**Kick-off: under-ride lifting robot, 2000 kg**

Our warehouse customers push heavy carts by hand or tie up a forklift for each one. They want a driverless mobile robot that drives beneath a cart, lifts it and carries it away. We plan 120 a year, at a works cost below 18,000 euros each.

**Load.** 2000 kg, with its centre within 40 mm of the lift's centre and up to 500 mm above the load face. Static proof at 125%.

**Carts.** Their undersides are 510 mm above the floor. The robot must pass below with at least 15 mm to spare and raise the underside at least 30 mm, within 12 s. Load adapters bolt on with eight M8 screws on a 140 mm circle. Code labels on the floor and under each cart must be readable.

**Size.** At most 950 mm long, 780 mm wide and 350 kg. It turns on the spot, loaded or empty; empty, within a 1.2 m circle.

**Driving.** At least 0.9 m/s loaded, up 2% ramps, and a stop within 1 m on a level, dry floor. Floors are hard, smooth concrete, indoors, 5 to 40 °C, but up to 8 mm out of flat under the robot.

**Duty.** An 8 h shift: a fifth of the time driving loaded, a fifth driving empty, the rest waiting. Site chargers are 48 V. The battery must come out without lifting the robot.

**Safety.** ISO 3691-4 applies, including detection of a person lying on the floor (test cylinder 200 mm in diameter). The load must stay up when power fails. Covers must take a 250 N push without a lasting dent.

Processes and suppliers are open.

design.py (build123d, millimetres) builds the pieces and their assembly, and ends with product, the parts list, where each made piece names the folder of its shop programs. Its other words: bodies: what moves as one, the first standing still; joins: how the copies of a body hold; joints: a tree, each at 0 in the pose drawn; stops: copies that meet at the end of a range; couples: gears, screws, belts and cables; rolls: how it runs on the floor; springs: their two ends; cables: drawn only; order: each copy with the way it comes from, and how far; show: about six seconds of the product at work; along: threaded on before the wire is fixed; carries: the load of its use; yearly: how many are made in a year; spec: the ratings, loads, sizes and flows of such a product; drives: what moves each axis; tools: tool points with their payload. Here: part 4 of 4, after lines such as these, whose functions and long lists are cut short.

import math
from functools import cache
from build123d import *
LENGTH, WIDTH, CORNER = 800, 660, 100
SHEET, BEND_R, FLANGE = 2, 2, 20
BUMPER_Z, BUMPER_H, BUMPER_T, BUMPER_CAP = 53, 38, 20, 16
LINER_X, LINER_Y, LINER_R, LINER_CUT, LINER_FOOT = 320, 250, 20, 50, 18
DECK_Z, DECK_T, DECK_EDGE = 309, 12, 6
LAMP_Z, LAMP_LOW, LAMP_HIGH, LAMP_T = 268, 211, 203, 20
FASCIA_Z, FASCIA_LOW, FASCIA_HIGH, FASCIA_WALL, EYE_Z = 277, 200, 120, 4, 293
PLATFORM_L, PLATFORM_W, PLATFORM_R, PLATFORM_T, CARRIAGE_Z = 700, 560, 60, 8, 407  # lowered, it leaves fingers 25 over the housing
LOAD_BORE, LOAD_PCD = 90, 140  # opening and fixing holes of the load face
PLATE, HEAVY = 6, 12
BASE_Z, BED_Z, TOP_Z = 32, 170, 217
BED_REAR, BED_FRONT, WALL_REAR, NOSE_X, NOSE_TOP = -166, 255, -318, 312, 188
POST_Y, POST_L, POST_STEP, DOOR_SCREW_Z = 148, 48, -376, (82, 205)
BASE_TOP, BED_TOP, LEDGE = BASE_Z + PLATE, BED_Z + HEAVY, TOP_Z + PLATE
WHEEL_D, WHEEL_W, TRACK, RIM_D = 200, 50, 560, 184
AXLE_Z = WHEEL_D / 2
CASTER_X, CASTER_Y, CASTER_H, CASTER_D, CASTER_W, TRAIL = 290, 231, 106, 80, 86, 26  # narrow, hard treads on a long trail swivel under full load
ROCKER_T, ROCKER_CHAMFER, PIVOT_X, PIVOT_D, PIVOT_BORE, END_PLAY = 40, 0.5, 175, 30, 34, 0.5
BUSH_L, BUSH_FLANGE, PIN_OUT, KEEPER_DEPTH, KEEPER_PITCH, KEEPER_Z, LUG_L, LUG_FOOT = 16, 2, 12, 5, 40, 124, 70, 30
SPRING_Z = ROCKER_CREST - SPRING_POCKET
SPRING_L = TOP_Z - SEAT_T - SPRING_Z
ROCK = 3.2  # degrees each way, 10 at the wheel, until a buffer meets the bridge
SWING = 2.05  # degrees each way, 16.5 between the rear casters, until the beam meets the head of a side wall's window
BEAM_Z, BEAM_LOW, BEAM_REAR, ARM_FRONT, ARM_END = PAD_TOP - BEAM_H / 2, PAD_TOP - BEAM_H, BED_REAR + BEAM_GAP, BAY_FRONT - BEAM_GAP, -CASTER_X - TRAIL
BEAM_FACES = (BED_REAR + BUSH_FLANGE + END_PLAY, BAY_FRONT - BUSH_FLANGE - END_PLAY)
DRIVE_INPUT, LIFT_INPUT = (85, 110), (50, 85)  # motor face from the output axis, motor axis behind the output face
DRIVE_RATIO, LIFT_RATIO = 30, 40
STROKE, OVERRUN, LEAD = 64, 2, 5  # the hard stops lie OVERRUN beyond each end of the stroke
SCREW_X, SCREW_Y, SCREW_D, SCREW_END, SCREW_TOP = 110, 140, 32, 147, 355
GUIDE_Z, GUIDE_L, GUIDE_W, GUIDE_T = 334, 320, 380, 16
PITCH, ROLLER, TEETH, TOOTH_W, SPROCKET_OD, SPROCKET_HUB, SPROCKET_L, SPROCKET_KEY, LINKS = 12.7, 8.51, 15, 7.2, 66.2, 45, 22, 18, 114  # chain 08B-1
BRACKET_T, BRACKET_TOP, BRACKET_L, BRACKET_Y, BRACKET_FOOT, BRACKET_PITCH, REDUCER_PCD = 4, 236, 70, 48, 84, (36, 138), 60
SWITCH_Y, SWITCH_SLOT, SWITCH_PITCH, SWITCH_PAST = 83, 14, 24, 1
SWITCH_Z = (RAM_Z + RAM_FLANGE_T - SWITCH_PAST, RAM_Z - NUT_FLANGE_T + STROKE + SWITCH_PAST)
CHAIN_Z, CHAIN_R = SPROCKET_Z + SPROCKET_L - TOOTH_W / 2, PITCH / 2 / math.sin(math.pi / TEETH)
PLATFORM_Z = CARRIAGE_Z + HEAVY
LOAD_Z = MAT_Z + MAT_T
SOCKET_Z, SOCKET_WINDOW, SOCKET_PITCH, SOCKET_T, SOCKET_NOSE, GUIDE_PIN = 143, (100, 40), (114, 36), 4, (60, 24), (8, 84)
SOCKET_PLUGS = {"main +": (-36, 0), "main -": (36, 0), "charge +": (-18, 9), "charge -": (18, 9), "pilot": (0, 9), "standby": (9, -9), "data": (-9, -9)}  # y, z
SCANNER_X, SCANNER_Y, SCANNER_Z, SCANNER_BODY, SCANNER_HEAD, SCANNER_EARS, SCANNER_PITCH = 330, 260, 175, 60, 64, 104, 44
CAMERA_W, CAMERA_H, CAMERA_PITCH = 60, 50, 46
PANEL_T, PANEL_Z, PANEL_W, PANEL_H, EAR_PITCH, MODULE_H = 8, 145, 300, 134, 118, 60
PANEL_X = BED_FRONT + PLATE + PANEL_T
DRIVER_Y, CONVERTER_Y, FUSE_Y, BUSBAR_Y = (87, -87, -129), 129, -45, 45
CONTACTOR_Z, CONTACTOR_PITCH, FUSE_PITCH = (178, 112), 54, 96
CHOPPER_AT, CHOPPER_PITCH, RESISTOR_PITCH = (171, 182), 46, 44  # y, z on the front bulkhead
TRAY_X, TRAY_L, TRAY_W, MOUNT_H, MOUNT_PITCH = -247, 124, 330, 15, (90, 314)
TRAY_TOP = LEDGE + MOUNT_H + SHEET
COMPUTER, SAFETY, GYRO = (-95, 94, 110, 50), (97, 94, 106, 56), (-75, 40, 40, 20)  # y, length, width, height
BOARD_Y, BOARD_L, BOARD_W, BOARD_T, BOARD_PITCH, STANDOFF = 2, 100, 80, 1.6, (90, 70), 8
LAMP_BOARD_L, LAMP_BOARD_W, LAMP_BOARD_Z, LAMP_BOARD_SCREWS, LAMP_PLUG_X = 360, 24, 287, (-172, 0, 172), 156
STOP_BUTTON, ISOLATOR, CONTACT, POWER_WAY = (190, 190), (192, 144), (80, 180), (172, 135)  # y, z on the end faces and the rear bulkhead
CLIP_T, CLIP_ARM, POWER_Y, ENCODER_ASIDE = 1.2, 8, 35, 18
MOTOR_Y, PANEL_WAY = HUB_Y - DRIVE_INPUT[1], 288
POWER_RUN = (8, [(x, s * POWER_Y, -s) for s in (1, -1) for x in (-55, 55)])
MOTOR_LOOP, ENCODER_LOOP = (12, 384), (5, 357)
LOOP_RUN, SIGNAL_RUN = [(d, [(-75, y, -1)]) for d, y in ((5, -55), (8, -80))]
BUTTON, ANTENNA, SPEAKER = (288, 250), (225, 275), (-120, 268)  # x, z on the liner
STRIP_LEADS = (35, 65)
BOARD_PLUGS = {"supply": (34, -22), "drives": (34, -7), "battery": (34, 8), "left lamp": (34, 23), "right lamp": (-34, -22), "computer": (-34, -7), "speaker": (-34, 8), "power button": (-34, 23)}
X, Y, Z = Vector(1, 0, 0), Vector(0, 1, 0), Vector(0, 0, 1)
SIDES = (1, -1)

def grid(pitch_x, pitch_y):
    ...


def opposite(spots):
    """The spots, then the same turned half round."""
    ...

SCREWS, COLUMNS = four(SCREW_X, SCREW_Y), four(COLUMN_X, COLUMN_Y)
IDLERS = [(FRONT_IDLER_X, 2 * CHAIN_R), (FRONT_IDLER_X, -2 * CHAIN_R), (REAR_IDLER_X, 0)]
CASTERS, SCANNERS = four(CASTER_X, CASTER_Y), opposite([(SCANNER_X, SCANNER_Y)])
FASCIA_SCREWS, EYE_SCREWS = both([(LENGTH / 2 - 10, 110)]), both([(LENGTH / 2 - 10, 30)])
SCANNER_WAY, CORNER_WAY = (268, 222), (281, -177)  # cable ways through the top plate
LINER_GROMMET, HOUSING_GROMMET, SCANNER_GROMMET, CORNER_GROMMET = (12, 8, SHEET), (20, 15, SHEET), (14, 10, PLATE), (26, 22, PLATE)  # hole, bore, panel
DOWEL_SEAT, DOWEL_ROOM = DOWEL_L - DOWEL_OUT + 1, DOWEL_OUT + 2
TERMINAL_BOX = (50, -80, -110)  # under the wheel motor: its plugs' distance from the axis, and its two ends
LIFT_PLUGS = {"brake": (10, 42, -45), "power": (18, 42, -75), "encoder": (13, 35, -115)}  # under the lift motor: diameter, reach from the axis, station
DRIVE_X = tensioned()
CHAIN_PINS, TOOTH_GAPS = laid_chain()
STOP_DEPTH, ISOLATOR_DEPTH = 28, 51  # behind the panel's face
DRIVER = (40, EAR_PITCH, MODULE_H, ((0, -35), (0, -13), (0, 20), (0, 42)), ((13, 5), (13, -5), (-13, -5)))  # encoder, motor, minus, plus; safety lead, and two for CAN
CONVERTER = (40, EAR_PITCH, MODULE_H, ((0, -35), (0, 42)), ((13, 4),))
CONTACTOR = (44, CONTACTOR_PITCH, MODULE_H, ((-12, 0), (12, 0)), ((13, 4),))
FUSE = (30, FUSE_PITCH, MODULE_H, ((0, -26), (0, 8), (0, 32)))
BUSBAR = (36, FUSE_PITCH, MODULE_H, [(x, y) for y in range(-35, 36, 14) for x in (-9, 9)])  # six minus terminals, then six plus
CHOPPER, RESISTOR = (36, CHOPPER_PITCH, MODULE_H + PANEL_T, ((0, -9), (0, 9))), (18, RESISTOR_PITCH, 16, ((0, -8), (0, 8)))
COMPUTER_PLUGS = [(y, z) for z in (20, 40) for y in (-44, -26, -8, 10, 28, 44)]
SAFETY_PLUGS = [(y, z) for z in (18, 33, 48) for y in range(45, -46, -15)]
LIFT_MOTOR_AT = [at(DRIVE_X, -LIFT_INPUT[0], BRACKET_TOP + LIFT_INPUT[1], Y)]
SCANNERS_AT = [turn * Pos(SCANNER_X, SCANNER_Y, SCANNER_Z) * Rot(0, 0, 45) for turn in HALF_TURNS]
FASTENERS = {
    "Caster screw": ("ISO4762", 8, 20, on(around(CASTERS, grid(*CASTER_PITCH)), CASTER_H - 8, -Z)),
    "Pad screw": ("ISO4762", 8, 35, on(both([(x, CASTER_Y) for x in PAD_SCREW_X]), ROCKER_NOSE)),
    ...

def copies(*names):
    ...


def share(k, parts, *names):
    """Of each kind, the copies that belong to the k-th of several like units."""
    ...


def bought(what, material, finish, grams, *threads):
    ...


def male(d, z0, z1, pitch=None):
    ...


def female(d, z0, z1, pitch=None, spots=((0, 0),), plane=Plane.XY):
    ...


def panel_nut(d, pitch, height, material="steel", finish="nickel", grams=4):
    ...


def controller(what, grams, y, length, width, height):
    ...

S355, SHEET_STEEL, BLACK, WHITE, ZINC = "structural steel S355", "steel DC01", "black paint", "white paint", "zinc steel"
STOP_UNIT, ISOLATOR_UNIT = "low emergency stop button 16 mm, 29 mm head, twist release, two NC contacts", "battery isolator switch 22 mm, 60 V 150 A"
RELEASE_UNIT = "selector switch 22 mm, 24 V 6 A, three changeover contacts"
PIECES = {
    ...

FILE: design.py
    "Idler sprocket": bought("idler sprocket 08B-1, 15 teeth, with sealed ball bearing, bore 10", "steel", "blackened steel", 130),
    "Idler ring": bought("idler sprocket 08B-1, 15 teeth, with sealed ball bearing, bore 10", "steel", "steel", 28),
    "Chain": bought(f"roller chain 08B-1, {LINKS} links, maintenance-free with sintered bushes", "steel", "steel", 1010),
    "Limit switch": bought("inductive limit switch M8, 2 mm range, 24 V PNP", "stainless steel", "nickel", 14, male(8, -27, 16, 1)), "Limit switch nut": panel_nut(8, 1, 4),
    "Contact strip": bought("safety contact strip, one lead, 8k2 end resistor", "rubber", "black rubber", 70),
    "Through strip": bought("safety contact strip, through type with two leads, no resistor", "rubber", "black rubber", 70),
    "Scanner": bought("laser scanner 24 V 4 W, 270 degrees, Ethernet, field set inputs and two safety outputs", "aluminium", "black plastic", 330, female(4, 0, 8, spots=grid(SCANNER_PITCH, SCANNER_PITCH))),
    "Code camera": bought("code-reading camera with ring light 24 V 3 W", "aluminium", BLACK, 190, female(4, 0, 10, spots=grid(CAMERA_PITCH, CAMERA_PITCH))),
    "Obstacle camera": bought("depth camera 5 V 2 W, USB", "aluminium", "#101820 plastic", 75, female(4, FASCIA_Z + FASCIA_WALL, FASCIA_Z + FASCIA_WALL + 8, spots=EYE_SCREWS)),
    "Battery": bought("LiFePO4 battery pack 48 V 40 Ah, 150 A for 10 s, with BMS protection, 150 A fuse, thermistor, CAN, wake input, 24 V standby output, "
                      "and a charge port with pilot, 40 A fuse, contactor and blocking diode", "steel", "dark blue paint", 22000),
    "Battery socket": bought("floating drawer connector 60 V, two poles of 150 A, two of 40 A and eight signal contacts, finger-safe", "PA6", "black plastic", 240),
    "Servo drive": bought("servo drive 48 V 30 A, 75 A peak, CAN, with two-channel STO and encoder repeat", "aluminium", BLACK, 450),
    "Brake chopper": bought("brake chopper 56 V with 1 ohm resistor, 3 kW for 1 s", "aluminium", "aluminium", 190),
    "Precharge resistor": bought("power resistor 10 ohm 50 W, aluminium-housed", "aluminium", "brass", 30),
    "Converter": bought("DC/DC converter 48 V to 24 V 240 W, fused", "aluminium", "aluminium", 420),
    "Contactor": bought("DC contactor 60 V 150 A, coil 24 V 3 W, with mirror contact", "PA6", "black plastic", 260),
    "Main fuse": bought("fuse holder with fuses 125 A and 10 A, 58 V", "PA6", "red plastic", 180),
    "Distribution block": bought("two-pole distribution block 150 A with fused outlets", "PA6", "grey plastic", 290),
    "Computer": controller("navigation computer 24 V 30 W with WLAN, Ethernet switch and CAN", 750, *COMPUTER),
    "Safety controller": {**controller("two-channel safety controller 24 V 10 W with speed monitor, brake relays and Ethernet switch", 620, *SAFETY), "finish": "yellow plastic"},
    "Inertial unit": controller("inertial measuring unit 5 V 0.5 W", 50, *GYRO),
    "Stop button body": bought(STOP_UNIT, "PA6", "yellow plastic", 5, male(16, 0, -9.5, 1)), "Stop button head": bought(STOP_UNIT, "PA6", "red plastic", 6),
    "Stop button contacts": bought(STOP_UNIT, "PA6", "black plastic", 10, female(16, -6.5, -9.5, 1)),
    "Stop button nut": panel_nut(16, 1, 4, "PA6", "black plastic", 1),
    "Isolator": bought(ISOLATOR_UNIT, "PA6", "black plastic", 25, male(22, 0, -17, 1.5)),
    "Isolator contacts": bought(ISOLATOR_UNIT, "PA6", "black plastic", 110, female(22, -12.5, -17, 1.5)),
    "Isolator nut": panel_nut(22, 1.5, 6, "PA6", "black plastic", 2), "Release switch nut": panel_nut(22, 1.5, 6, "PA6", "black plastic", 2),
    "Release switch": bought(RELEASE_UNIT, "PA6", "yellow plastic", 25, male(22, 0, -17, 1.5)),
    "Release switch contacts": bought(RELEASE_UNIT, "PA6", "black plastic", 60, female(22, -12.5, -17, 1.5)),
    "Charging contact": bought("insulated charging contact plate 60 V 30 A", "PA6", "copper", 60, male(16, 0, -14, 1.5)), "Charging contact nut": panel_nut(16, 1.5, 5),
    "Push button": bought("push button 12 mm, 24 V 2 A", "stainless steel", "chrome", 9, male(12, 0, -12, 0.75)), "Push button nut": panel_nut(12, 0.75, 2.5, grams=1),
    "Antenna": bought("WLAN stub antenna with 1/4-36 bulkhead", "PA6", "black plastic", 8, male(6.35, 0, -10, 25.4 / 36)),
    "Antenna nut": {**panel_nut(6.35, 25.4 / 36, 2, grams=0.5), "bought": "panel nut 1/4-36"},
    "Speaker": bought("panel speaker 30 mm with its own tone generator, 24 V 2 W", "ABS", "black plastic", 35, male(30, 0, -24, 1.5)), "Speaker nut": panel_nut(30, 1.5, 4, "PA6", "black plastic", 3),
    **{name: bought(f"rubber grommet {hole} x {bore}, {panel} mm panel", "rubber", "black rubber", grams)
       for name, (hole, bore, panel), grams in (("Liner grommet", LINER_GROMMET, 0.6), ("Scanner grommet", SCANNER_GROMMET, 1), ("Corner grommet", CORNER_GROMMET, 2),
                                                ("Housing grommet", HOUSING_GROMMET, 1.3), ("Bulkhead grommet", CORNER_GROMMET, 2))},
    "Edge trim": bought(f"rubber edge trim for {PLATE} mm plate, cut to length", "rubber", "black rubber", 14),
    **{f"{name} cable clip": bought(f"nylon P-clip {run[0]} mm, 10 wide, M4", "PA6", "black plastic", 0.7)
       for name, run in (("Power", POWER_RUN), ("Loop", LOOP_RUN), ("Signal", SIGNAL_RUN))},
    "Deck post nut": {"bought": "ISO7040 M8"}, "Tray nut": {"bought": "ISO10511 M4"}, "Bracket washer": {"bought": "ISO7089 M8"},
    "Housing nut": {"bought": "CLINCH M4"}, "Scanner bracket nut": {"bought": "CLINCH M4"}, "Grille nut": {"bought": "CLINCH M4"}, "Bracket screw": {"bought": "ISO4017 M8x16"},
    "Lamp standoff": {"bought": "STANDOFF M3x8"}, "Board standoff": {"bought": "STANDOFF M3x8"},
    **{name: {"bought": f"{standard} M{m}x{length}", "finish": "blackened steel"} for name, (standard, m, length, _) in FASTENERS.items()},
}

HANDS, CORNERS = ("left", "right"), ("front left", "front right", "rear left", "rear right")
BODIES = {"frame": []}
for k, hand in enumerate(HANDS):
    BODIES[f"{hand} rocker"] = (share(k, 2, "Rocker", "Pivot bush", "Rocker buffer", "Hub housing", "Hub bearing cup", "Shaft seal", "Drive reducer case", "Drive motor case",
                                      "Caster pad", "Pad screw", "Hub screw", "Drive motor screw") + share(k, 4, "Caster plate", "Caster screw"))
    BODIES[f"{hand} wheel"] = share(k, 2, "Axle", "Wheel rim", "Tyre", "Hub bearing cone", "Hub spacer", "Tab washer", "Axle nut", "Axle key", "Drive reducer output", "Wheel screw")
    BODIES[f"{hand} rotor"] = share(k, 2, "Drive motor shaft", "Drive reducer input")
BODIES["balance beam"] = copies("Balance beam", "Beam bush", "Arm dowel", "Beam arm", "Arm screw", "Rear pad") + share(1, 2, "Caster plate", "Caster screw")
for k, corner in enumerate(CORNERS):
    BODIES[f"{corner} swivel"], BODIES[f"{corner} caster"] = share(k, 4, "Caster fork"), share(k, 4, "Caster wheels")
    BODIES[f"{corner} screw"] = share(k, 4, "Ball screw", "Sprocket key", "Screw sprocket", "Lift bearing cone", "Screw nut")
BODIES.update({f"idler {k + 1}": share(k, 3, "Idler sprocket") for k in range(3)})
BODIES["lift sprocket"], BODIES["lift rotor"] = copies("Lift reducer output", "Drive sprocket", "Set screw"), copies("Lift motor shaft", "Lift reducer input")
BODIES["lift"] = copies("Ram", "Ram shim", "Grease nipple", "Ball nut", "Ball nut screw", "Carriage", "Ram screw", "Platform", "Platform screw", "Riser top", "Riser end", "Riser side",
                        "Load mat", "Earth screw", "Upper camera screw") + ["Code camera-2"]


def joined(kind, these, those):
    """Copy with copy if there are as many of both, else all with the one."""
    return [[a, b, kind] for a, b in zip(these, those * len(these) if len(those) == 1 else those)]


def twice(names, times=2):
    return [name for name in names for _ in range(times)]


JOINS = [
    *joined("weld", copies("Side wall", "Front bulkhead", "Rear bulkhead", "Door post", "Lug"), copies("Base plate")),
    *joined("weld", copies("Side wall", "Front bulkhead", "Rear bulkhead", "Door post"), copies("Top plate")), *joined("weld", copies("Isolator tab"), copies("Door post")),
    *joined("weld", copies("Side wall", "Front bulkhead", "Rear bulkhead"), copies("Bed")),
    *joined("weld", copies("Side wall"), copies("Front bulkhead")), *joined("weld", copies("Side wall"), copies("Rear bulkhead")),
    *joined("weld", copies("Base plate", "Side wall", "Bed"), copies("Beam bulkhead")), *joined("weld", copies("Beam boss"), copies("Rear bulkhead")),
    *joined("weld", copies("Bridge"), copies("Side wall")), *joined("weld", copies("Lug"), copies("Bridge")), *joined("weld", copies("Rear pad"), copies("Beam arm")),
    *joined("weld", copies("Riser end", "Riser side"), copies("Platform")), *joined("weld", copies("Riser end", "Riser side"), copies("Riser top")),
    *joined("weld", copies("Shell ring"), copies("Left shell", "Right shell")), *joined("weld", copies("Housing top", "Side grille"), copies("Housing wall")),
    # Wrapped bushes, seals, clinch parts and the ball screws' k5 journals are sold oversize for their holes; drawn as fitted
    *joined("press", copies("Pivot bush"), twice(copies("Rocker"))), *joined("press", copies("Guide bush"), copies("Guide sleeve")),
    *joined("press", copies("Beam bush", "Arm dowel"), copies("Balance beam")),
    *joined("press", copies("Hub bearing cup"), twice(copies("Hub housing"))), *joined("press", copies("Hub bearing cone"), twice(copies("Axle"))),
    *joined("press", copies("Lift bearing cup"), twice(copies("Bearing block"))), *joined("press", copies("Lift bearing cone"), twice(copies("Ball screw"))),
    *joined("press", copies("Shaft seal"), copies("Hub housing")), *joined("press", copies("Ram wiper"), copies("Guide sleeve")),
    *joined("press", copies("Block seal", "Grease cap"), copies("Bearing block", "Bearing block")), *joined("press", copies("Grille nut"), copies("Front grille")),
    *joined("press", copies("Housing nut"), copies("Housing wall")), *joined("press", copies("Scanner bracket nut"), twice(copies("Scanner bracket"))),
    *joined("press", copies("Lamp standoff"), twice(copies("Lamp bracket"), 3)), *joined("press", copies("Board standoff"), copies("Controller tray")),
    *joined("overmould", copies("Tyre"), copies("Wheel rim")),
    *joined("glue", copies("Bumper"), twice(copies("Front skirt", "Rear skirt"))), *joined("glue", copies("Contact strip", "Through strip"), copies("Front skirt", "Rear skirt") * 2),
    *joined("glue", copies("Load mat"), copies("Riser top")),
]


def hinge(name, on_body, place, axis, **more):
    return {"name": name, "type": "hinge", "on": on_body, "moves": name, "at": list(place), "axis": list(axis), **more}


JOINTS = [
    {"name": "lift", "type": "slide", "on": "frame", "moves": "lift", "at": [0, 0, CARRIAGE_Z], "axis": list(Z), "range": [-OVERRUN, STROKE + OVERRUN]},
    *[joint for hand, s in zip(HANDS, SIDES) for joint in (
        hinge(f"{hand} rocker", "frame", (PIVOT_X, s * CASTER_Y, AXLE_Z), Y, range=[-ROCK, ROCK], holds_by="load"),  # follows the floor's humps and hollows
        hinge(f"{hand} wheel", f"{hand} rocker", (0, s * TRACK / 2, AXLE_Z), Y),
        hinge(f"{hand} rotor", f"{hand} rocker", (DRIVE_INPUT[0], s * MOTOR_Y, AXLE_Z), X))],
    hinge("balance beam", "frame", (sum(BEAM_FACES) / 2, 0, BEAM_Z), X, range=[-SWING, SWING], holds_by="load"),  # follows the floor's twist
    *[joint for corner, carrier, (x, y) in zip(CORNERS, ("left rocker", "right rocker", "balance beam", "balance beam"), CASTERS) for joint in (
        hinge(f"{corner} swivel", carrier, (x, y, CASTER_H - 10), Z), hinge(f"{corner} caster", f"{corner} swivel", (x + TRAIL, y, CASTER_D / 2), Y))],
    *[hinge(f"{corner} screw", "frame", (x, y, BED_Z), Z) for corner, (x, y) in zip(CORNERS, SCREWS)],
    *[hinge(f"idler {k + 1}", "frame", (x, y, CHAIN_Z), Z) for k, (x, y) in enumerate(IDLERS)],
    hinge("lift sprocket", "frame", (DRIVE_X, 0, BRACKET_TOP), Z), hinge("lift rotor", "frame", LIFT_MOTOR_AT[0].position, Y),
]
COUPLES = [
    *[{"follows": f"{hand} rotor", "drive": f"{hand} wheel", "ratio": s * DRIVE_RATIO, "between": share(k, 2, "Drive reducer input", "Drive reducer output"), "unit": True}
      for k, (hand, s) in enumerate(zip(HANDS, SIDES))],
    *[{"follows": f"{corner} screw", "drive": "lift", "ratio": -360 / LEAD, "between": share(k, 4, "Ball screw", "Ball nut"), "unit": True} for k, corner in enumerate(CORNERS)],
    {"follows": "lift sprocket", "drive": "front left screw", "ratio": 1, "between": ["Drive sprocket-1", "Screw sprocket-1"], "belt": "Chain-1"},
    *[{"follows": f"{CORNERS[k]} screw", "drive": "lift sprocket", "ratio": 1, "between": [f"Screw sprocket-{k + 1}", "Drive sprocket-1"], "belt": "Chain-1"} for k in (1, 2, 3)],
    *[{"follows": f"idler {k + 1}", "drive": "lift sprocket", "between": [f"Idler sprocket-{k + 1}", "Drive sprocket-1"], "belt": "Chain-1", "crossed": True} for k in range(3)],
    {"follows": "lift rotor", "drive": "lift sprocket", "ratio": LIFT_RATIO, "between": ["Lift reducer input-1", "Lift reducer output-1"], "unit": True},
]


def put(what, way=None, travel=60):
    return {"put": what, **({"from": list(way.normalized()), "travel": travel} if way is not None else {})}


def fitted(name, steps, way, travel):
    """Built aside, then put in as one."""
    return [{"group": name, "steps": steps}, put([f"@{name}"], way, travel)]


def screw_unit(k):
    own = lambda *names: share(k, 4, *names)
    lower, upper = zip(own("Lift bearing cup"), own("Lift bearing cone"))
    return fitted(f"{CORNERS[k]} screw unit", [
        put(own("Ball screw", "Ball nut")), put(own("Ram"), Z, 110), put(own("Ball nut screw"), -Z, 130), put(own("Sprocket key"), TOOTH_GAPS[SCREWS[k]]),
        put(own("Screw sprocket"), -Z, 80), *fitted(f"{CORNERS[k]} block", [put(own("Bearing block")), put(list(upper), Z), put(own("Block seal"), Z)], -Z, 70),
        put(list(lower), -Z), put(own("Screw nut"), -Z), put(own("Grease cap"), -Z)], Z, 100)


def drive_module(k):
    own, out = lambda *names: share(k, 2, *names), SIDES[k] * Y
    inner, outer = zip(own("Hub bearing cup"), own("Hub bearing cone"))
    return fitted(f"{HANDS[k]} drive module", [
        put(own("Rocker")), put(own("Pivot bush")[:1], out), put(own("Pivot bush")[1:], -out), put(own("Rocker buffer"), Z), put(own("Hub housing"), -out, 90),
        put(list(outer), out), put(own("Shaft seal"), out), put(own("Axle"), out, 140), put(own("Hub spacer"), -out, 110), put(list(inner), -out, 90),
        put(own("Tab washer"), -out, 80), put(own("Axle nut"), -out, 80), put(own("Axle key"), X),
        put(own("Drive reducer case", "Drive reducer output", "Drive reducer input"), -out), put(own("Hub screw"), out, 90),
        put(own("Drive motor case", "Drive motor shaft"), X), put(own("Drive motor screw"), X, 170), put(own("Caster pad"), -Z), put(own("Pad screw"), Z),
        put(share(k, 4, "Caster plate", "Caster fork", "Caster wheels"), -Z), put(share(k, 4, "Caster screw"), -Z, 120),
        *fitted(f"{HANDS[k]} tyred wheel", [put(own("Wheel rim")), {"put": own("Tyre"), "in_place": "poured"}], out, 60), put(own("Wheel screw"), out), put(own("Rocker spring"), Z)], -Z, 200) + [
        put(own("Pivot pin"), out, 140), {"put": share(k, 3, "Keeper"), "path": [[0, 0, KEEPER_DEPTH + 1], list(out * 70)]}, put(own("Keeper screw"), out, 80)]


def rear_axle():
    """The beam slides in from the side and is pinned from the front; then its arms go on, and the casters under them."""
    arms = [step for k, (hand, s) in enumerate(zip(HANDS, SIDES)) for step in (
        {"group": f"{hand} caster arm", "steps": [put(share(k, 2, "Beam arm")), put(share(k, 2, "Rear pad"), -Z)]},
        {"put": [f"@{hand} caster arm"], "path": [[0, 0, DOWEL_ROOM], [0, s * 180, 0]]}, put(share(k, 2, "Arm screw"), -Z, 120))]
    return [*fitted("bushed beam", [put(copies("Balance beam")), put(["Beam bush-1"], -X), put(["Beam bush-2"], X), put(copies("Arm dowel"), Z)], Y, 600),
            put(copies("Beam pin"), X, 140), {"put": share(2, 3, "Keeper"), "path": [[0, 0, KEEPER_DEPTH + 1], [PIN_OUT + 2, 0, 0], [0, 110, 0], [0, 0, -140]]},
            put(copies("Beam keeper screw"), X), *arms,
            *[put(share(k, 4, "Caster plate", "Caster fork", "Caster wheels"), -Z, 100) for k in (2, 3)], put(share(1, 2, "Caster screw"), -Z, 120)]


def scanner(k):
    own = lambda *names: share(k, 2, *names)
    return fitted(f"scanner {k + 1}", [put(own("Scanner bracket")), put(own("Scanner bracket nut"), -Z), put(own("Scanner"), Z), put(own("Scanner screw"), -Z)], SIDES[k] * (X + Y), 140)


def panel_part(body, nut, out, *behind):
    return [put(body, out), put(nut, -out, 30), *[put(part, -out, 20) for part in behind]]


def cover(k):
    stop, out = lambda *names: share(1 - k, 2, *names), -SIDES[k] * X
    return fitted(f"{HANDS[k]} cover", [
        put(copies(("Left shell", "Right shell")[k])), put(share(k, 2, "Shell ring"), Z),
        *panel_part(stop("Stop button body", "Stop button head"), stop("Stop button nut"), out, stop("Stop button contacts"))], SIDES[k] * Y, 360)


def apron(k):
    ways = [SIDES[k] * (X + s * Y) for s in SIDES]
    dock = panel_part(copies("Charging contact"), copies("Charging contact nut"), -X) if k else []
    return fitted(("front apron", "rear apron")[k], [put(copies(("Front skirt", "Rear skirt")[k])), *dock, *[
        put([copy], way) for names in (("Contact strip", "Through strip"), ("Bumper",)) for copy, way in zip(share(k, 2, *names), ways)]], SIDES[k] * X, 230)


def bay_switch(name, side):
    """The knob from behind; its nut and contacts from the side."""
    return [put(copies(name), -X), *[{"put": copies(f"{name} {part}"), "path": [[off, 0, 0], [0, side * 170, 0]]} for part, off in (("nut", 12), ("contacts", 5.5))]]


def lamp(k):
    own, out = lambda *names: share(k, 2, *names), SIDES[k] * Y
    return fitted(f"{HANDS[k]} lamp", [put(own("Lamp bracket")), put(own("Lamp standoff"), -out), put(own("Lamp board"), out), put(own("Lamp board screw"), out),
                                       put(own("Lamp lens"), out), put(own("Lens screw"), -out)], -Z, 60)


def eye(k):
    own = lambda *names: share(k, 2, *names)
    return fitted(("front fascia", "rear fascia")[k], [put(own("Fascia")), put(own("Obstacle camera"), -SIDES[k] * X), put(own("Obstacle camera screw"), -Z)], -Z, 60)


ORDER = [
    put(copies("Base plate")), put(copies("Rear bulkhead"), Z), put(copies("Beam boss"), -X), put(copies("Side wall"), Z, 200), put(copies("Beam bulkhead"), Z, 200), put(copies("Bed"), Z),
    put(copies("Front bulkhead"), X), put(copies("Lug"), Z, 200), put(copies("Bridge"), Z), put(copies("Door post"), Z), put(copies("Top plate"), Z), put(copies("Isolator tab"), -X),
    *[{"put": share(k, 2, "Power cable clip"), "path": [[0, 0, 5], [0, s * 60, 0], [0, 0, -40]]} for k, s in enumerate(SIDES)],
    put(copies("Clip screw"), Z, 200), put(copies("Bulkhead grommet"), -X, 240),
    {"put": copies("Precharge resistor"), "path": [[0, 0, 5], [140, 0, 0]]}, put(copies("Resistor screw"), Z, 200), put(copies("Hanger screw"), -Z),
    put(copies("Inertial unit"), Z), put(copies("Inertial unit screw"), -Z, 180),
    put(copies("Column"), Z), put(share(0, 2, "Column screw"), -Z, 180), {"put": ["Code camera-1"], "path": [[0, 0, -20], [0, 110, 0], [0, 0, -160]]},
    put(copies("Lower camera screw"), Z, 180),
    put(copies("Spring seat"), -Z, 200), put(copies("Seat screw"), Z),
    *[step for k in range(4) for step in screw_unit(k)], put(copies("Block screw"), -Z, 180), *rear_axle(),
    put(copies("Idler post"), Z, 250), *[put(share(k, 3, "Idler sprocket", "Idler ring"), Z, 220) for k in range(3)], put(copies("Idler screw"), Z, 220),
    *fitted("lift gear", [put(copies("Motor bracket")), put(copies("Lift reducer case", "Lift reducer output", "Lift reducer input"), Z), put(copies("Reducer screw"), -Z, 70),
                          put(copies("Drive sprocket"), -Z), put(copies("Set screw"), TOOTH_GAPS[round(DRIVE_X), 0].cross(Z))], Z, 240),
    {"put": copies("Chain"), "in_place": "wound"}, put(copies("Bracket washer"), Z, 240), put(copies("Bracket screw"), Z, 240),
    put(copies("Lift motor case", "Lift motor shaft"), -Y, 60), put(copies("Lift motor screw"), -Y, 150),
    *fitted("guide", [put(copies("Guide plate")), put(copies("Switch bracket"), -Z), put(copies("Switch bracket screw"), -Z, 100), put(copies("Limit switch"), Y),
                      put(share(0, 2, "Limit switch nut"), -Y), put(share(1, 2, "Limit switch nut"), Y),
                      put(copies("Loop cable clip", "Signal cable clip"), -Z), put(copies("Guide clip screw"), -Z)], Z, 190),
    put(share(1, 2, "Column screw"), Z, 100),
    *[step for k in range(4) for step in fitted(f"{CORNERS[k]} guide", [put(share(k, 4, "Guide sleeve")), put(share(k, 4, "Guide bush"), Z), put(share(k, 4, "Ram wiper"), Z)], Z, 100)],
    put(copies("Sleeve screw"), Z, 90),
    *drive_module(0), *drive_module(1),
    *bay_switch("Release switch", 1), *bay_switch("Isolator", -1),
    put(copies("Battery socket"), -X, 270), put(copies("Socket screw"), -X, 250), put(copies("Battery"), -X, 240), put(copies("Battery screw"), -X),
    put(copies("Drive plate"), X, 150), put(copies("Drive plate screw"), X, 150),
    put(copies("Servo drive", "Converter", "Contactor", "Main fuse", "Distribution block"), X, 140), put(copies("Module screw"), X, 140),
    put(copies("Brake chopper"), X, 150), put(copies("Chopper screw"), X, 150), put(copies("End stay"), X), put(share(0, 2, "Stay screw"), Z), put(share(1, 2, "Stay screw"), -Z),
    put(copies("Deck post"), Z), *[{"put": share(k, 2, "Deck post nut"), "path": [[0, 0, -15], [0, s * 140, 0]]} for k, s in enumerate(SIDES)],
    *scanner(0), *scanner(1), put(copies("Scanner bracket screw", "Scanner grommet", "Corner grommet", "Edge trim"), Z, 80),
    *fitted("front lining", [put(copies("Front liner")), put(["Liner grommet-1"], -Y), put(["Liner grommet-2"], X), *panel_part(["Push button-1"], ["Push button nut-1"], -Y)], Z, 200),
    *fitted("rear lining", [put(copies("Rear liner")), put(["Liner grommet-3"], Y), put(["Liner grommet-4"], -X),
                            *panel_part(["Push button-2", *copies("Antenna", "Speaker")], ["Push button nut-2", *copies("Antenna nut", "Speaker nut")], Y)], Z, 200),
    put(copies("Liner screw"), Z, 100), put(copies("Tray mount"), Z, 100),
    *fitted("controller", [put(copies("Controller tray")), put(copies("Board standoff"), -Z), put(copies("Computer", "Safety controller"), Z),
                           put(copies("Controller screw"), -Z), put(copies("Interface board"), Z), put(copies("Board screw"), Z)], Z, 180),
    put(copies("Tray nut"), Z, 80),
    *cover(0), *cover(1), put(copies("Shell screw"), Z), *apron(0), put(copies("Skirt screw"), -Z), *apron(1), put(copies("Door screw"), -X),
    *fitted("top", [put(copies("Deck")), put(copies("Left rim", "Right rim"), -Z), *eye(0), *eye(1), put(copies("Rim screw"), -Z), *lamp(0), *lamp(1), put(copies("Lamp bracket screw"), -Z),
                    *fitted("housing", [put(copies("Housing wall")), put(copies("Housing nut"), Z, 80), put(copies("Side grille"), Z, 80), put(copies("Housing top"), Z),
                                        *fitted("vent guard", [put(copies("Front grille")), put(copies("Grille nut"), -X)], -Z, 60), put(copies("Grille screw"), X)], Z, 60),
                    put(copies("Housing grommet"), Z), put(copies("Housing screw"), -Z)], Z, 160),

    put(copies("Deck screw"), Z, 100), put(copies("Hatch"), Z, 100), put(copies("Hatch screw"), Z, 100),
    *[put(copies("Grease nipple")[k::2], s * Y) for k, s in enumerate(SIDES)], put(copies("Ram shim"), Z), put(copies("Carriage"), Z), put(copies("Ram screw"), Z),
    *fitted("table", [put(copies("Platform")), put(copies("Riser end"), Z), put(copies("Riser side"), Z), put(copies("Riser top"), Z), put(["Code camera-2"], Z, 80),
                      put(copies("Upper camera screw"), -Z), put(copies("Load mat"), Z), *[put(share(k, 2, "Earth screw"), s * Y) for k, s in enumerate(SIDES)]], Z, 60),
    put(copies("Platform screw"), Z, 90),
]


def cable(d, finish, *way):
    """Runs through corners (x, y, z), or (x, y, z, body) off the frame, and bends at three and a half diameters."""
    points, bodies = [Vector(*tuple(c)[:3]) for c in way], [(*c, "frame")[3] for c in way]
    heads = [(b - a).normalized() for a, b in zip(points, points[1:])]
    through = [(bodies[0], points[0], heads[0])]
    for body, corner, before, after in zip(bodies[1:], points[1:], heads, heads[1:]):
        leg = 3.5 * d * math.tan(math.radians(before.get_angle(after)) / 2)
        through += [(body, corner - before * leg, before), (body, corner + after * leg, after)]
    through.append((bodies[-1], points[-1], heads[-1]))
    return {"d": d, "finish": finish, "through": [[body, list(point), list(head)] for body, point, head in through]}


RED, DARK, ORANGE, GREEN, YELLOW, GREY = (f"{colour} rubber" for colour in ("red", "black", "orange", "green", "yellow", "grey"))
MODULE_FACE, SOCKET_X, ROOF_Z = PANEL_X + MODULE_H + 8, TRAY_X + COMPUTER[1] / 2 + 5, DECK_Z - 7
BUTTON_BACK, ISOLATOR_BACK = LENGTH / 2 - STOP_DEPTH, POST_STEP + ISOLATOR_DEPTH
LOOM, LOOM_PITCH = (271, 216, -181), 5  # the loom's outer row: x across the front, y along the left side, x across the tray's front


def terminal(kind, k, y, z=PANEL_Z):
    return (MODULE_FACE, y + kind[3][k][0], z + kind[3][k][1])


def signal(kind, k, y, z=PANEL_Z):
    return (PANEL_WAY + kind[4][k][1], y + kind[4][k][0], z + kind[1] / 2 + 2)


def before(end, x):
    """The corner in front of a terminal, and the terminal."""
    return [(x, *end[1:]), end]


def jumper(d, finish, a, b, x):
    return cable(d, finish, *before(a, x)[::-1], *before(b, x))


def socket(unit, plugs, k):
    return (SOCKET_X, unit[0] + plugs[k][0], TRAY_TOP + plugs[k][1])


def computer(k):
    return socket(COMPUTER, COMPUTER_PLUGS, k)


def safety(column, tier):
    return socket(SAFETY, SAFETY_PLUGS, 7 * tier + column)


def header(name, z):
    """Down onto a plug of the interface board."""
    x, y = TRAY_X + BOARD_PLUGS[name][0], BOARD_Y + BOARD_PLUGS[name][1]
    return [(x, y, z), (x, y, TRAY_TOP - SHEET + STANDOFF + BOARD_T)]


def to_header(name, x, z):
    return [(x, BOARD_Y + BOARD_PLUGS[name][1], z), *header(name, z)]


def loom(spot, column, tier):
    """Up at spot, then in a row of its own across the front and along the left side to a socket of the safety controller."""
    end, step = safety(column, tier), column * LOOM_PITCH
    front, side, rear, z = LOOM[0] - step, LOOM[1] - step, LOOM[2] + step, end[2]
    across = [(front, spot[1] + 20, z)] if spot[1] < side else []
    return [(*spot[:2], z), *across, (front - 30 * (not across), side, z), (rear, side, z), *before(end, rear)]


def from_rear(spot, tier):
    """Up through the rear grommet and round the tray's corner to the safety controller's first column."""
    end = safety(0, tier)
    return [(*spot, end[2]), (LOOM[2], spot[1], end[2]), *before(end, LOOM[2])]


def clipped(run, k, x):
    return (x, run[1][k][1], BASE_TOP + CLIP_T + run[0] / 2)


def hung(run, along, aside=0):
    """A corner in line with a clip under the guide plate."""
    x, y, _ = run[1][0]
    return (x + along, y + aside, GUIDE_Z - CLIP_T - run[0] / 2)


def pack(name, x):
    """A corner in front of a plug of the battery socket, and the plug."""
    y, z = SOCKET_PLUGS[name]
    return before((BED_REAR - PLATE + 28, y, SOCKET_Z + z), x)


def bulkhead(side, dy, dz, *xs):
    return [(x, side * (POWER_WAY[0] + dy), POWER_WAY[1] + dz) for x in xs]


def beside(spot, dx, dy):
    return (spot[0] + dx, spot[1] + dy)


def lift_plug(name):
    d, reach, station = LIFT_PLUGS[name]
    return (DRIVE_X, station - LIFT_INPUT[0], BRACKET_TOP + LIFT_INPUT[1] - reach)


def motor_plug(k, station, aside=0):
    return (DRIVE_INPUT[0] - station, SIDES[k] * MOTOR_Y + aside, AXLE_Z - TERMINAL_BOX[0], f"{HANDS[k]} rocker")


def wheel_loop(loop, finish, k, plug, aside=0):
    """From a wheel motor forward under the drives, then up and back to a plug of its drive."""
    d, crown = loop
    return cable(d, finish, motor_plug(k, TERMINAL_BOX[2] - 8, aside), motor_plug(k, -140, aside), (crown, SIDES[k] * MOTOR_Y + aside, BASE_TOP + d / 2),
                 *before(terminal(DRIVER, plug, DRIVER_Y[k]), crown))


def release(dy, dz, x):
    return before((ISOLATOR_BACK, ISOLATOR[0] + dy, ISOLATOR[1] + dz), x)[::-1]


REAR_WAY, REAR_SCANNER_WAY = opposite([CORNER_WAY])[1], opposite([SCANNER_WAY])[1]
SCANNER_PLUGS = [tuple((place * Pos(-SCANNER_BODY / 2 - 6, 17, 20)).position) for place in SCANNERS_AT]
K1, K2 = [[terminal(CONTACTOR, k, 0, z) for k in (0, 1)] for z in CONTACTOR_Z]
MINUS, PLUS = [[terminal(BUSBAR, first + k, BUSBAR_Y) for k in range(6)] for first in (0, 6)]
DOCK_X, BRAKE_Z = -LENGTH / 2 + 10.5, 52

# Supply rails
#   48 V, 125 A: battery with its own 150 A fuse, drawer connector, isolator, 125 A fuse, contactors K1 and K2 in series, distribution block; 16 mm2, back from the block.
#     Left and right wheel drive, 25 A rated and 60 A peak each, lift drive, limited to 8 A, and brake chopper: 6 mm2 pairs from the block. Wheels and lift run in turn.
#     K1 closes first and charges the drives through the 10 ohm resistor across K2 (5 A); K2 follows after 0.3 s. The chopper takes the braking energy above 56 V.
#   48 V, 10 A: from the second fuse, ahead of the contactors, to the converter.
#   48 V, 27 A charging: the outer dock contacts to the pack's charge port. Behind its blocking diode they are dead; its contactor closes only while the middle, pilot contact is made.
#   24 V, 10 A: converter, safety controller, and from its supply terminals the computer (1.3 A) and the interface board (0.9 A, fused at 2.5 A).
#   24 V, 1.4 A for the three brakes: only through the safety controller's two-channel brake relays, by leads of their own; no drive can lift a brake.
#   24 V standby, from the pack even when it has cut out: to the release switch alone.
#   5 V: from the computer to both obstacle cameras and the inertial unit. 3.3 V: on the interface board.
# Motors: each has an orange cable (three phases, 4 mm2 at the wheels) and a green one (encoder) to its own servo drive, and a yellow brake lead.
#   The grey CAN cable from the interface board through the three drives also carries the 24 V of their logic.
# Stop circuit: two stop buttons, both scanners, the reset button, both lift switches and the bumpers (at each end a through strip, then one with the 8k2 resistor) go to the safety controller.
#   A yellow lead to each drive carries two STO channels and brings back the encoder's signal: speed, direction and lift state choose the scanners' fields.
#   Scanner or bumper: the drives brake, then STO and the brake relays drop. Stop button or fault: STO, brake relays, K1 and K2 drop at once, and the springs close all three brakes.
#   The lift stops when neither of its switches sees the flanges.
# Release switch: turned, it takes the wheel brakes off the relays and feeds them from the standby output, so that a dead robot can be pushed; its third contact holds STO.
# Computer: both code cameras, both obstacle cameras, inertial unit, antennas, interface board, and the safety controller, which passes on the scans.
# Interface board: both lamps, speaker, and the pack's CAN (charge, temperature, charging current). The power button wakes the pack through it;
#   pressed again, it shuts the computer down, which then switches the pack off.
# The leads of the stop buttons, strips and dock contacts have plugs, and slack to draw their cover 150 off.
CABLES = [
    # Main circuit
    cable(8, RED, *pack("main +", -114)[::-1], *bulkhead(-1, -4.5, -4, -114, -215), *before((ISOLATOR_BACK, 10 - ISOLATOR[0], ISOLATOR[1] - 12), -290)),
    cable(8, RED, *before((ISOLATOR_BACK, 10 - ISOLATOR[0], ISOLATOR[1] + 10), -290)[::-1], *bulkhead(-1, 5, -3, -215, -98), (-98, -172, 60),
          clipped(POWER_RUN, 2, -105), clipped(POWER_RUN, 2, 366), *before(terminal(FUSE, 0, FUSE_Y), 366)),
    cable(8, DARK, *pack("main -", -100)[::-1], clipped(POWER_RUN, 0, -100), clipped(POWER_RUN, 0, 366), *before(MINUS[0], 366)),
    jumper(8, RED, terminal(FUSE, 1, FUSE_Y), K1[1], 378), jumper(8, RED, K1[0], K2[0], 372), jumper(8, RED, K2[1], PLUS[1], 384),
    *[cable(3, RED, (PANEL_WAY, s * 8, BASE_TOP + 24), (PANEL_WAY, s * 8, 73), (350, s * 8, 73), *before((x, y, z - 6), 350)) for s, (x, y, z) in zip(SIDES, K2[::-1])],
    *[jumper(5, finish, stud, end, x) for finish, stud, end, x in (
        (RED, PLUS[2], terminal(DRIVER, 3, DRIVER_Y[0]), 372), (DARK, MINUS[5], terminal(DRIVER, 2, DRIVER_Y[0]), 366),
        (RED, PLUS[4], terminal(DRIVER, 3, DRIVER_Y[1]), 384), (DARK, MINUS[1], terminal(DRIVER, 2, DRIVER_Y[1]), 390),
        (RED, PLUS[0], terminal(DRIVER, 3, DRIVER_Y[2]), 390), (DARK, MINUS[4], terminal(DRIVER, 2, DRIVER_Y[2]), 384),
        (RED, PLUS[3], terminal(CHOPPER, 1, *CHOPPER_AT), 360), (DARK, MINUS[2], terminal(CHOPPER, 0, *CHOPPER_AT), 384))],
    jumper(3, RED, terminal(FUSE, 2, FUSE_Y), terminal(CONVERTER, 1, CONVERTER_Y), 391), jumper(3, DARK, MINUS[3], terminal(CONVERTER, 0, CONVERTER_Y), 348),
    # Dock contacts, and the pack's signals
    *[cable(6, finish, (DOCK_X, s * (CONTACT[0] + 8), CONTACT[1]), (DOCK_X, s * 172, CONTACT[1]), (-280, s * 172, CONTACT[1]), *bulkhead(s, 0, 6, -215, -100), (-100, s * 110, 137), *pack(name, -100))
      for s, finish, name in zip(SIDES, (DARK, RED), ("charge -", "charge +"))],
    cable(3, GREY, (DOCK_X + 3, 8, CONTACT[1]), (DOCK_X + 3, 35, CONTACT[1]), (DOCK_X + 3, 55, 191), (DOCK_X + 3, 170, 191), (-270, 168, 191), *bulkhead(1, -6, 1, -210, -92), *pack("pilot", -92)),
    cable(4, GREY, *pack("data", -84)[::-1], *bulkhead(1, 6, 2, -84, -200), (-235, 182, 175), (*beside(REAR_WAY, 0, 8), 175), (*beside(REAR_WAY, 0, 8), ROOF_Z), (REAR_WAY[0], 45, ROOF_Z), *to_header("battery", -245, ROOF_Z)),
    # Motors
    *[wheel_loop(MOTOR_LOOP, ORANGE, k, 1) for k in range(2)],
    *[wheel_loop(ENCODER_LOOP, GREEN, k, 0, ENCODER_ASIDE) for k in range(2)],
    cable(7, ORANGE, lift_plug("power"), (*lift_plug("power")[:2], 250), (*beside(CORNER_WAY, -2, 6), 250), (*beside(CORNER_WAY, -2, 6), 165), (366, -171, 165),
          *before(terminal(DRIVER, 1, DRIVER_Y[2]), 366)),
    cable(5, GREEN, lift_plug("encoder"), (*lift_plug("encoder")[:2], 243), (*beside(CORNER_WAY, -5, -4), 243), (*beside(CORNER_WAY, -5, -4), 150), (357, -181, 150),
          *before(terminal(DRIVER, 0, DRIVER_Y[2]), 357)),
    cable(4, GREY, signal(DRIVER, 1, DRIVER_Y[0]), (*signal(DRIVER, 1, DRIVER_Y[0])[:2], 243), (250, 120, 243), (250, 201, 243), (-166, 201, 243),
          (-166, BOARD_Y + BOARD_PLUGS["drives"][1], 243), *to_header("drives", -166, 284)),
    *[cable(4, GREY, a, (*a[:2], 236), (*b[:2], 236), b) for a, b in zip([signal(DRIVER, 2, y) for y in DRIVER_Y], [signal(DRIVER, k, DRIVER_Y[k]) for k in (1, 2)])],
    # Brakes
    cable(4, YELLOW, lift_plug("brake"), *loom(lift_plug("brake"), 4, 0)),
    cable(4, YELLOW, *release(-8, 12, -300), (*beside(REAR_WAY, -6, 2), 175), *from_rear(beside(REAR_WAY, -6, 2), 0)),
    cable(3, RED, *release(-8, 4, -290), *bulkhead(1, 0, -1, -215, -125), (-125, 150, 128), *pack("standby", -125)),
    *[cable(4, YELLOW, *release(-8, -4 - 8 * k, -290), *bulkhead(1, 3 - 6 * k, -6, -215, -104 - 6 * k), (-104 - 6 * k, 175 - 6 * k, BRAKE_Z), (-104 - 6 * k, s * (POWER_Y - 9), BRAKE_Z - 3),
            (-70, s * (POWER_Y - 9), BRAKE_Z), (-45, s * POWER_Y, BRAKE_Z), (125, s * POWER_Y, BRAKE_Z), motor_plug(k, -40), motor_plug(k, TERMINAL_BOX[1] + 8)) for k, s in enumerate(SIDES)],
    # Safety controller
    *[cable(d, finish, start, *loom(start, column, tier)) for d, finish, start, column, tier in (
        (5, GREY, signal(CONVERTER, 0, CONVERTER_Y), 1, 0), (4, YELLOW, signal(DRIVER, 0, DRIVER_Y[0]), 2, 0), (3, YELLOW, signal(CONTACTOR, 0, 0, CONTACTOR_Z[0]), 3, 0),
        (4, YELLOW, signal(DRIVER, 0, DRIVER_Y[1]), 3, 1), (4, YELLOW, signal(DRIVER, 0, DRIVER_Y[2]), 1, 2))],
    cable(2.5, YELLOW, signal(CONTACTOR, 0, 0, CONTACTOR_Z[1]), (PANEL_WAY + 4, 13, 151), (PANEL_WAY + 4, -26, 151), *loom((PANEL_WAY + 4, -26), 2, 1)),
    cable(5, GREEN, SCANNER_PLUGS[0], (*SCANNER_WAY, SCANNER_PLUGS[0][2]), *loom(SCANNER_WAY, 1, 1)),
    cable(5, GREEN, SCANNER_PLUGS[1], (*REAR_SCANNER_WAY, SCANNER_PLUGS[1][2]), (*REAR_SCANNER_WAY, safety(6, 2)[2]), (-177, -185, safety(6, 2)[2]), *before(safety(6, 2), -177)),
    cable(4, YELLOW, *[(x, -y, STOP_BUTTON[1]) for x, y in ((BUTTON_BACK, STOP_BUTTON[0]), (355, STOP_BUTTON[0]), (355, 285), (325, 285), (325, 179))],
          (*beside(CORNER_WAY, 7, -2), STOP_BUTTON[1]), *loom(beside(CORNER_WAY, 7, -2), 4, 1)),
    cable(4, YELLOW, *[(x, y, STOP_BUTTON[1]) for x, y in ((-BUTTON_BACK, STOP_BUTTON[0]), (-357, STOP_BUTTON[0]), (-357, 285), (-327, 285), (-327, 174))],
          (*beside(REAR_WAY, -5, -3), STOP_BUTTON[1]), *from_rear(beside(REAR_WAY, -5, -3), 1)),
    *[jumper(3, YELLOW, (s * LENGTH / 2, STRIP_LEADS[0], BUMPER_Z), (s * LENGTH / 2, -STRIP_LEADS[0], BUMPER_Z), s * 387) for s in SIDES],
    cable(3, YELLOW, (LENGTH / 2, -STRIP_LEADS[1], BUMPER_Z), (387, -STRIP_LEADS[1], BUMPER_Z), (385, -165, BUMPER_Z), (385, -165, 203), (*beside(CORNER_WAY, 7, 4), 203),
          *loom(beside(CORNER_WAY, 7, 4), 2, 2)),
    cable(3, YELLOW, (-LENGTH / 2, STRIP_LEADS[1], BUMPER_Z), (-387, STRIP_LEADS[1], BUMPER_Z), (-387, 164, BUMPER_Z), (-358, 164, BUMPER_Z), (-358, 164, 200),
          (*beside(REAR_WAY, 0, -8), 200), *from_rear(beside(REAR_WAY, 0, -8), 2)),
    cable(3, GREY, (BUTTON[0], 18 - LINER_Y, BUTTON[1]), (BUTTON[0], -220, BUTTON[1]), (LOOM[0] - 15, -220, BUTTON[1]), (LOOM[0] - 15, -220, safety(3, 2)[2]), *loom((0, 0), 3, 2)[2:]),
    *[cable(3, DARK, (-SCREW_X, SWITCH_Y - 29, z), (-SCREW_X, 40, z), (-135, 40, z), *before(safety(5, tier), -145)) for z, tier in zip(SWITCH_Z, (0, 2))],
    jumper(4, GREY, safety(6, 0), computer(5), -180), jumper(4, GREEN, safety(5, 1), computer(11), -174),
    cable(4, GREY, *before(safety(6, 1), -180)[::-1], *to_header("supply", -180, safety(6, 1)[2])),
    # Interface board
    cable(3, GREY, (-BUTTON[0], LINER_Y - 18, BUTTON[1]), (-BUTTON[0], 210, BUTTON[1]), (-303, 170, 282), *to_header("power button", -303, 282)),
    cable(3, GREY, (SPEAKER[0], LINER_Y - 24, SPEAKER[1]), (SPEAKER[0], 214, SPEAKER[1]), (-170, 214, 266), (-185, 200, 266), (-306, 200, 266), *to_header("speaker", -306, 266)),
    cable(4, GREY, (LAMP_PLUG_X, WIDTH / 2 - LAMP_T - SHEET + STANDOFF, LAMP_BOARD_Z), (LAMP_PLUG_X, 222, LAMP_BOARD_Z), (100, 222, ROOF_Z), (-170, 222, ROOF_Z), *to_header("left lamp", -170, ROOF_Z)),
    cable(4, GREY, (-LAMP_PLUG_X, LAMP_T + SHEET - STANDOFF - WIDTH / 2, LAMP_BOARD_Z), (-LAMP_PLUG_X, -200, LAMP_BOARD_Z), (-215, -170, ROOF_Z), (-310, -170, ROOF_Z), *to_header("right lamp", -310, 280)),
    cable(4, GREY, *header("computer", 268)[::-1], (TRAY_X + BOARD_PLUGS["computer"][0] + 40, -32, 268), (-162, -32, 266), *before(computer(4), -162)),
    # Computer
    cable(5, GREEN, (0, 0, BED_Z + 8), (0, 0, 205), (0, GYRO[0], 240), hung(SIGNAL_RUN, 75, 1.5), hung(SIGNAL_RUN, -20, 1.5), *before(computer(3), -140)),
    cable(5, GREEN, (0, 0, PLATFORM_Z, "lift"), (0, 0, 265, "lift"), (-25, -30, 265, "lift"), hung(LOOP_RUN, 20), hung(LOOP_RUN, -20), *before(computer(10), -145)),
    cable(4, DARK, (LENGTH / 2 - 37, 0, EYE_Z), (300, 0, EYE_Z), (280, -40, ROOF_Z), (260, -192, ROOF_Z), (160, -192, computer(0)[2]), (-170, -192, computer(0)[2]), *before(computer(0), -170)),
    cable(4, DARK, (37 - LENGTH / 2, 0, EYE_Z), (-300, 0, EYE_Z), (-240, -30, 296), (-168, -40, 296), *before(computer(9), -168)),
    *[cable(3, DARK, (s * ANTENNA[0], LINER_Y - 10, ANTENNA[1]), (s * ANTENNA[0], 228 - 26 * k, ANTENNA[1]), (s * 180, 228 - 26 * k, 296), (-158 - 5 * k, 228 - 26 * k, 296),
            (-158 - 5 * k, -80, 296), *before(computer(7 + k), -158 - 5 * k)) for k, s in enumerate(SIDES)],
    cable(3, GREY, (-GYRO[1] / 2 - 5, GYRO[0], BED_TOP + 14), (-40, GYRO[0], BED_TOP + 14), hung(SIGNAL_RUN, 35, -2.5), hung(SIGNAL_RUN, -20, -2.5),
          (-140, GYRO[0] - 15, computer(2)[2]), *before(computer(2), -170)),
]

PAYLOAD, TRAVEL = 2000, 600
LIFT_FORCE = 36000  # the lift drive's current limit, which the hard stops bear; at its rated torque the motor would give 49 kN
product = {
    "name": "Under-ride lifting mobile robot, 2000 kg",
    "yearly": 120,
    "pieces": PIECES, "bodies": BODIES, "joins": JOINS, "joints": JOINTS, "couples": COUPLES,
    "stops": [{"joint": "lift", "at": -OVERRUN, "between": ["Ram-1", "Ball screw-1"]}, {"joint": "lift", "at": STROKE + OVERRUN, "between": ["Ram-1", "Guide sleeve-1"]},
              *[{"joint": f"{hand} rocker", "at": angle, "between": [buffer, f"Bridge-{k + 1}"]}
                for k, hand in enumerate(HANDS) for angle, buffer in zip((-ROCK, ROCK), share(k, 2, "Rocker buffer"))],
              *[{"joint": "balance beam", "at": s * SWING, "between": ["Balance beam-1", wall]} for s, wall in zip(SIDES, copies("Side wall"))]],
    "springs": [{"copy": f"Rocker spring-{k + 1}", "from": [f"{hand} rocker", [0, s * CASTER_Y, SPRING_Z]], "to": ["frame", [0, s * CASTER_Y, SPRING_Z + SPRING_L]]}
                for k, (hand, s) in enumerate(zip(HANDS, SIDES))],
    "rolls": {"along": list(X), "wheels": [[f"{hand} wheel", f"Tyre-{k + 1}"] for k, hand in enumerate(HANDS)] + [[f"{corner} caster", f"Caster wheels-{k + 1}"] for k, corner in enumerate(CORNERS)]},
    "drives": [*[{"joint": f"{hand} wheel", "by": share(k, 2, "Drive motor case", "Drive motor shaft"), "rated": 86, "peak": 200, "speed": 600, "brake": True} for k, hand in enumerate(HANDS)],
               {"joint": "lift", "by": copies("Lift motor case", "Lift motor shaft"), "rated": LIFT_FORCE, "peak": LIFT_FORCE, "speed": 6.25, "brake": True}],
    "tools": [{"on": "Riser top-1", "at": [0, 0, LOAD_Z], "payload_kg": PAYLOAD}],
    "carries": [{"on": ["Riser top-1"], "newtons": PAYLOAD * 9.81}],
    "cables": CABLES, "order": ORDER,
    "show": [{"light": True, "seconds": 0.5}, {"move": {"roll": -TRAVEL}, "seconds": 1.5}, {"move": {"lift": STROKE}, "seconds": 1.5},
             {"move": {f"{corner} swivel": 180 for corner in CORNERS}, "seconds": 0.5}, {"move": {"roll": 0}, "seconds": 1.5}, {"move": {"lift": 0}, "seconds": 1.2}],
    "spec": {"size": [None, WIDTH + 2 * BUMPER_T, LOAD_Z], "grams": 290000,
             "volts": 48, "run_hours": 8, "mates": [["Riser top-1", f"PCD {LOAD_PCD}"]], "loads": [{"on": "Riser top-1", "newtons": 1.25 * PAYLOAD * 9.81, "way": list(-Z)}]},
}
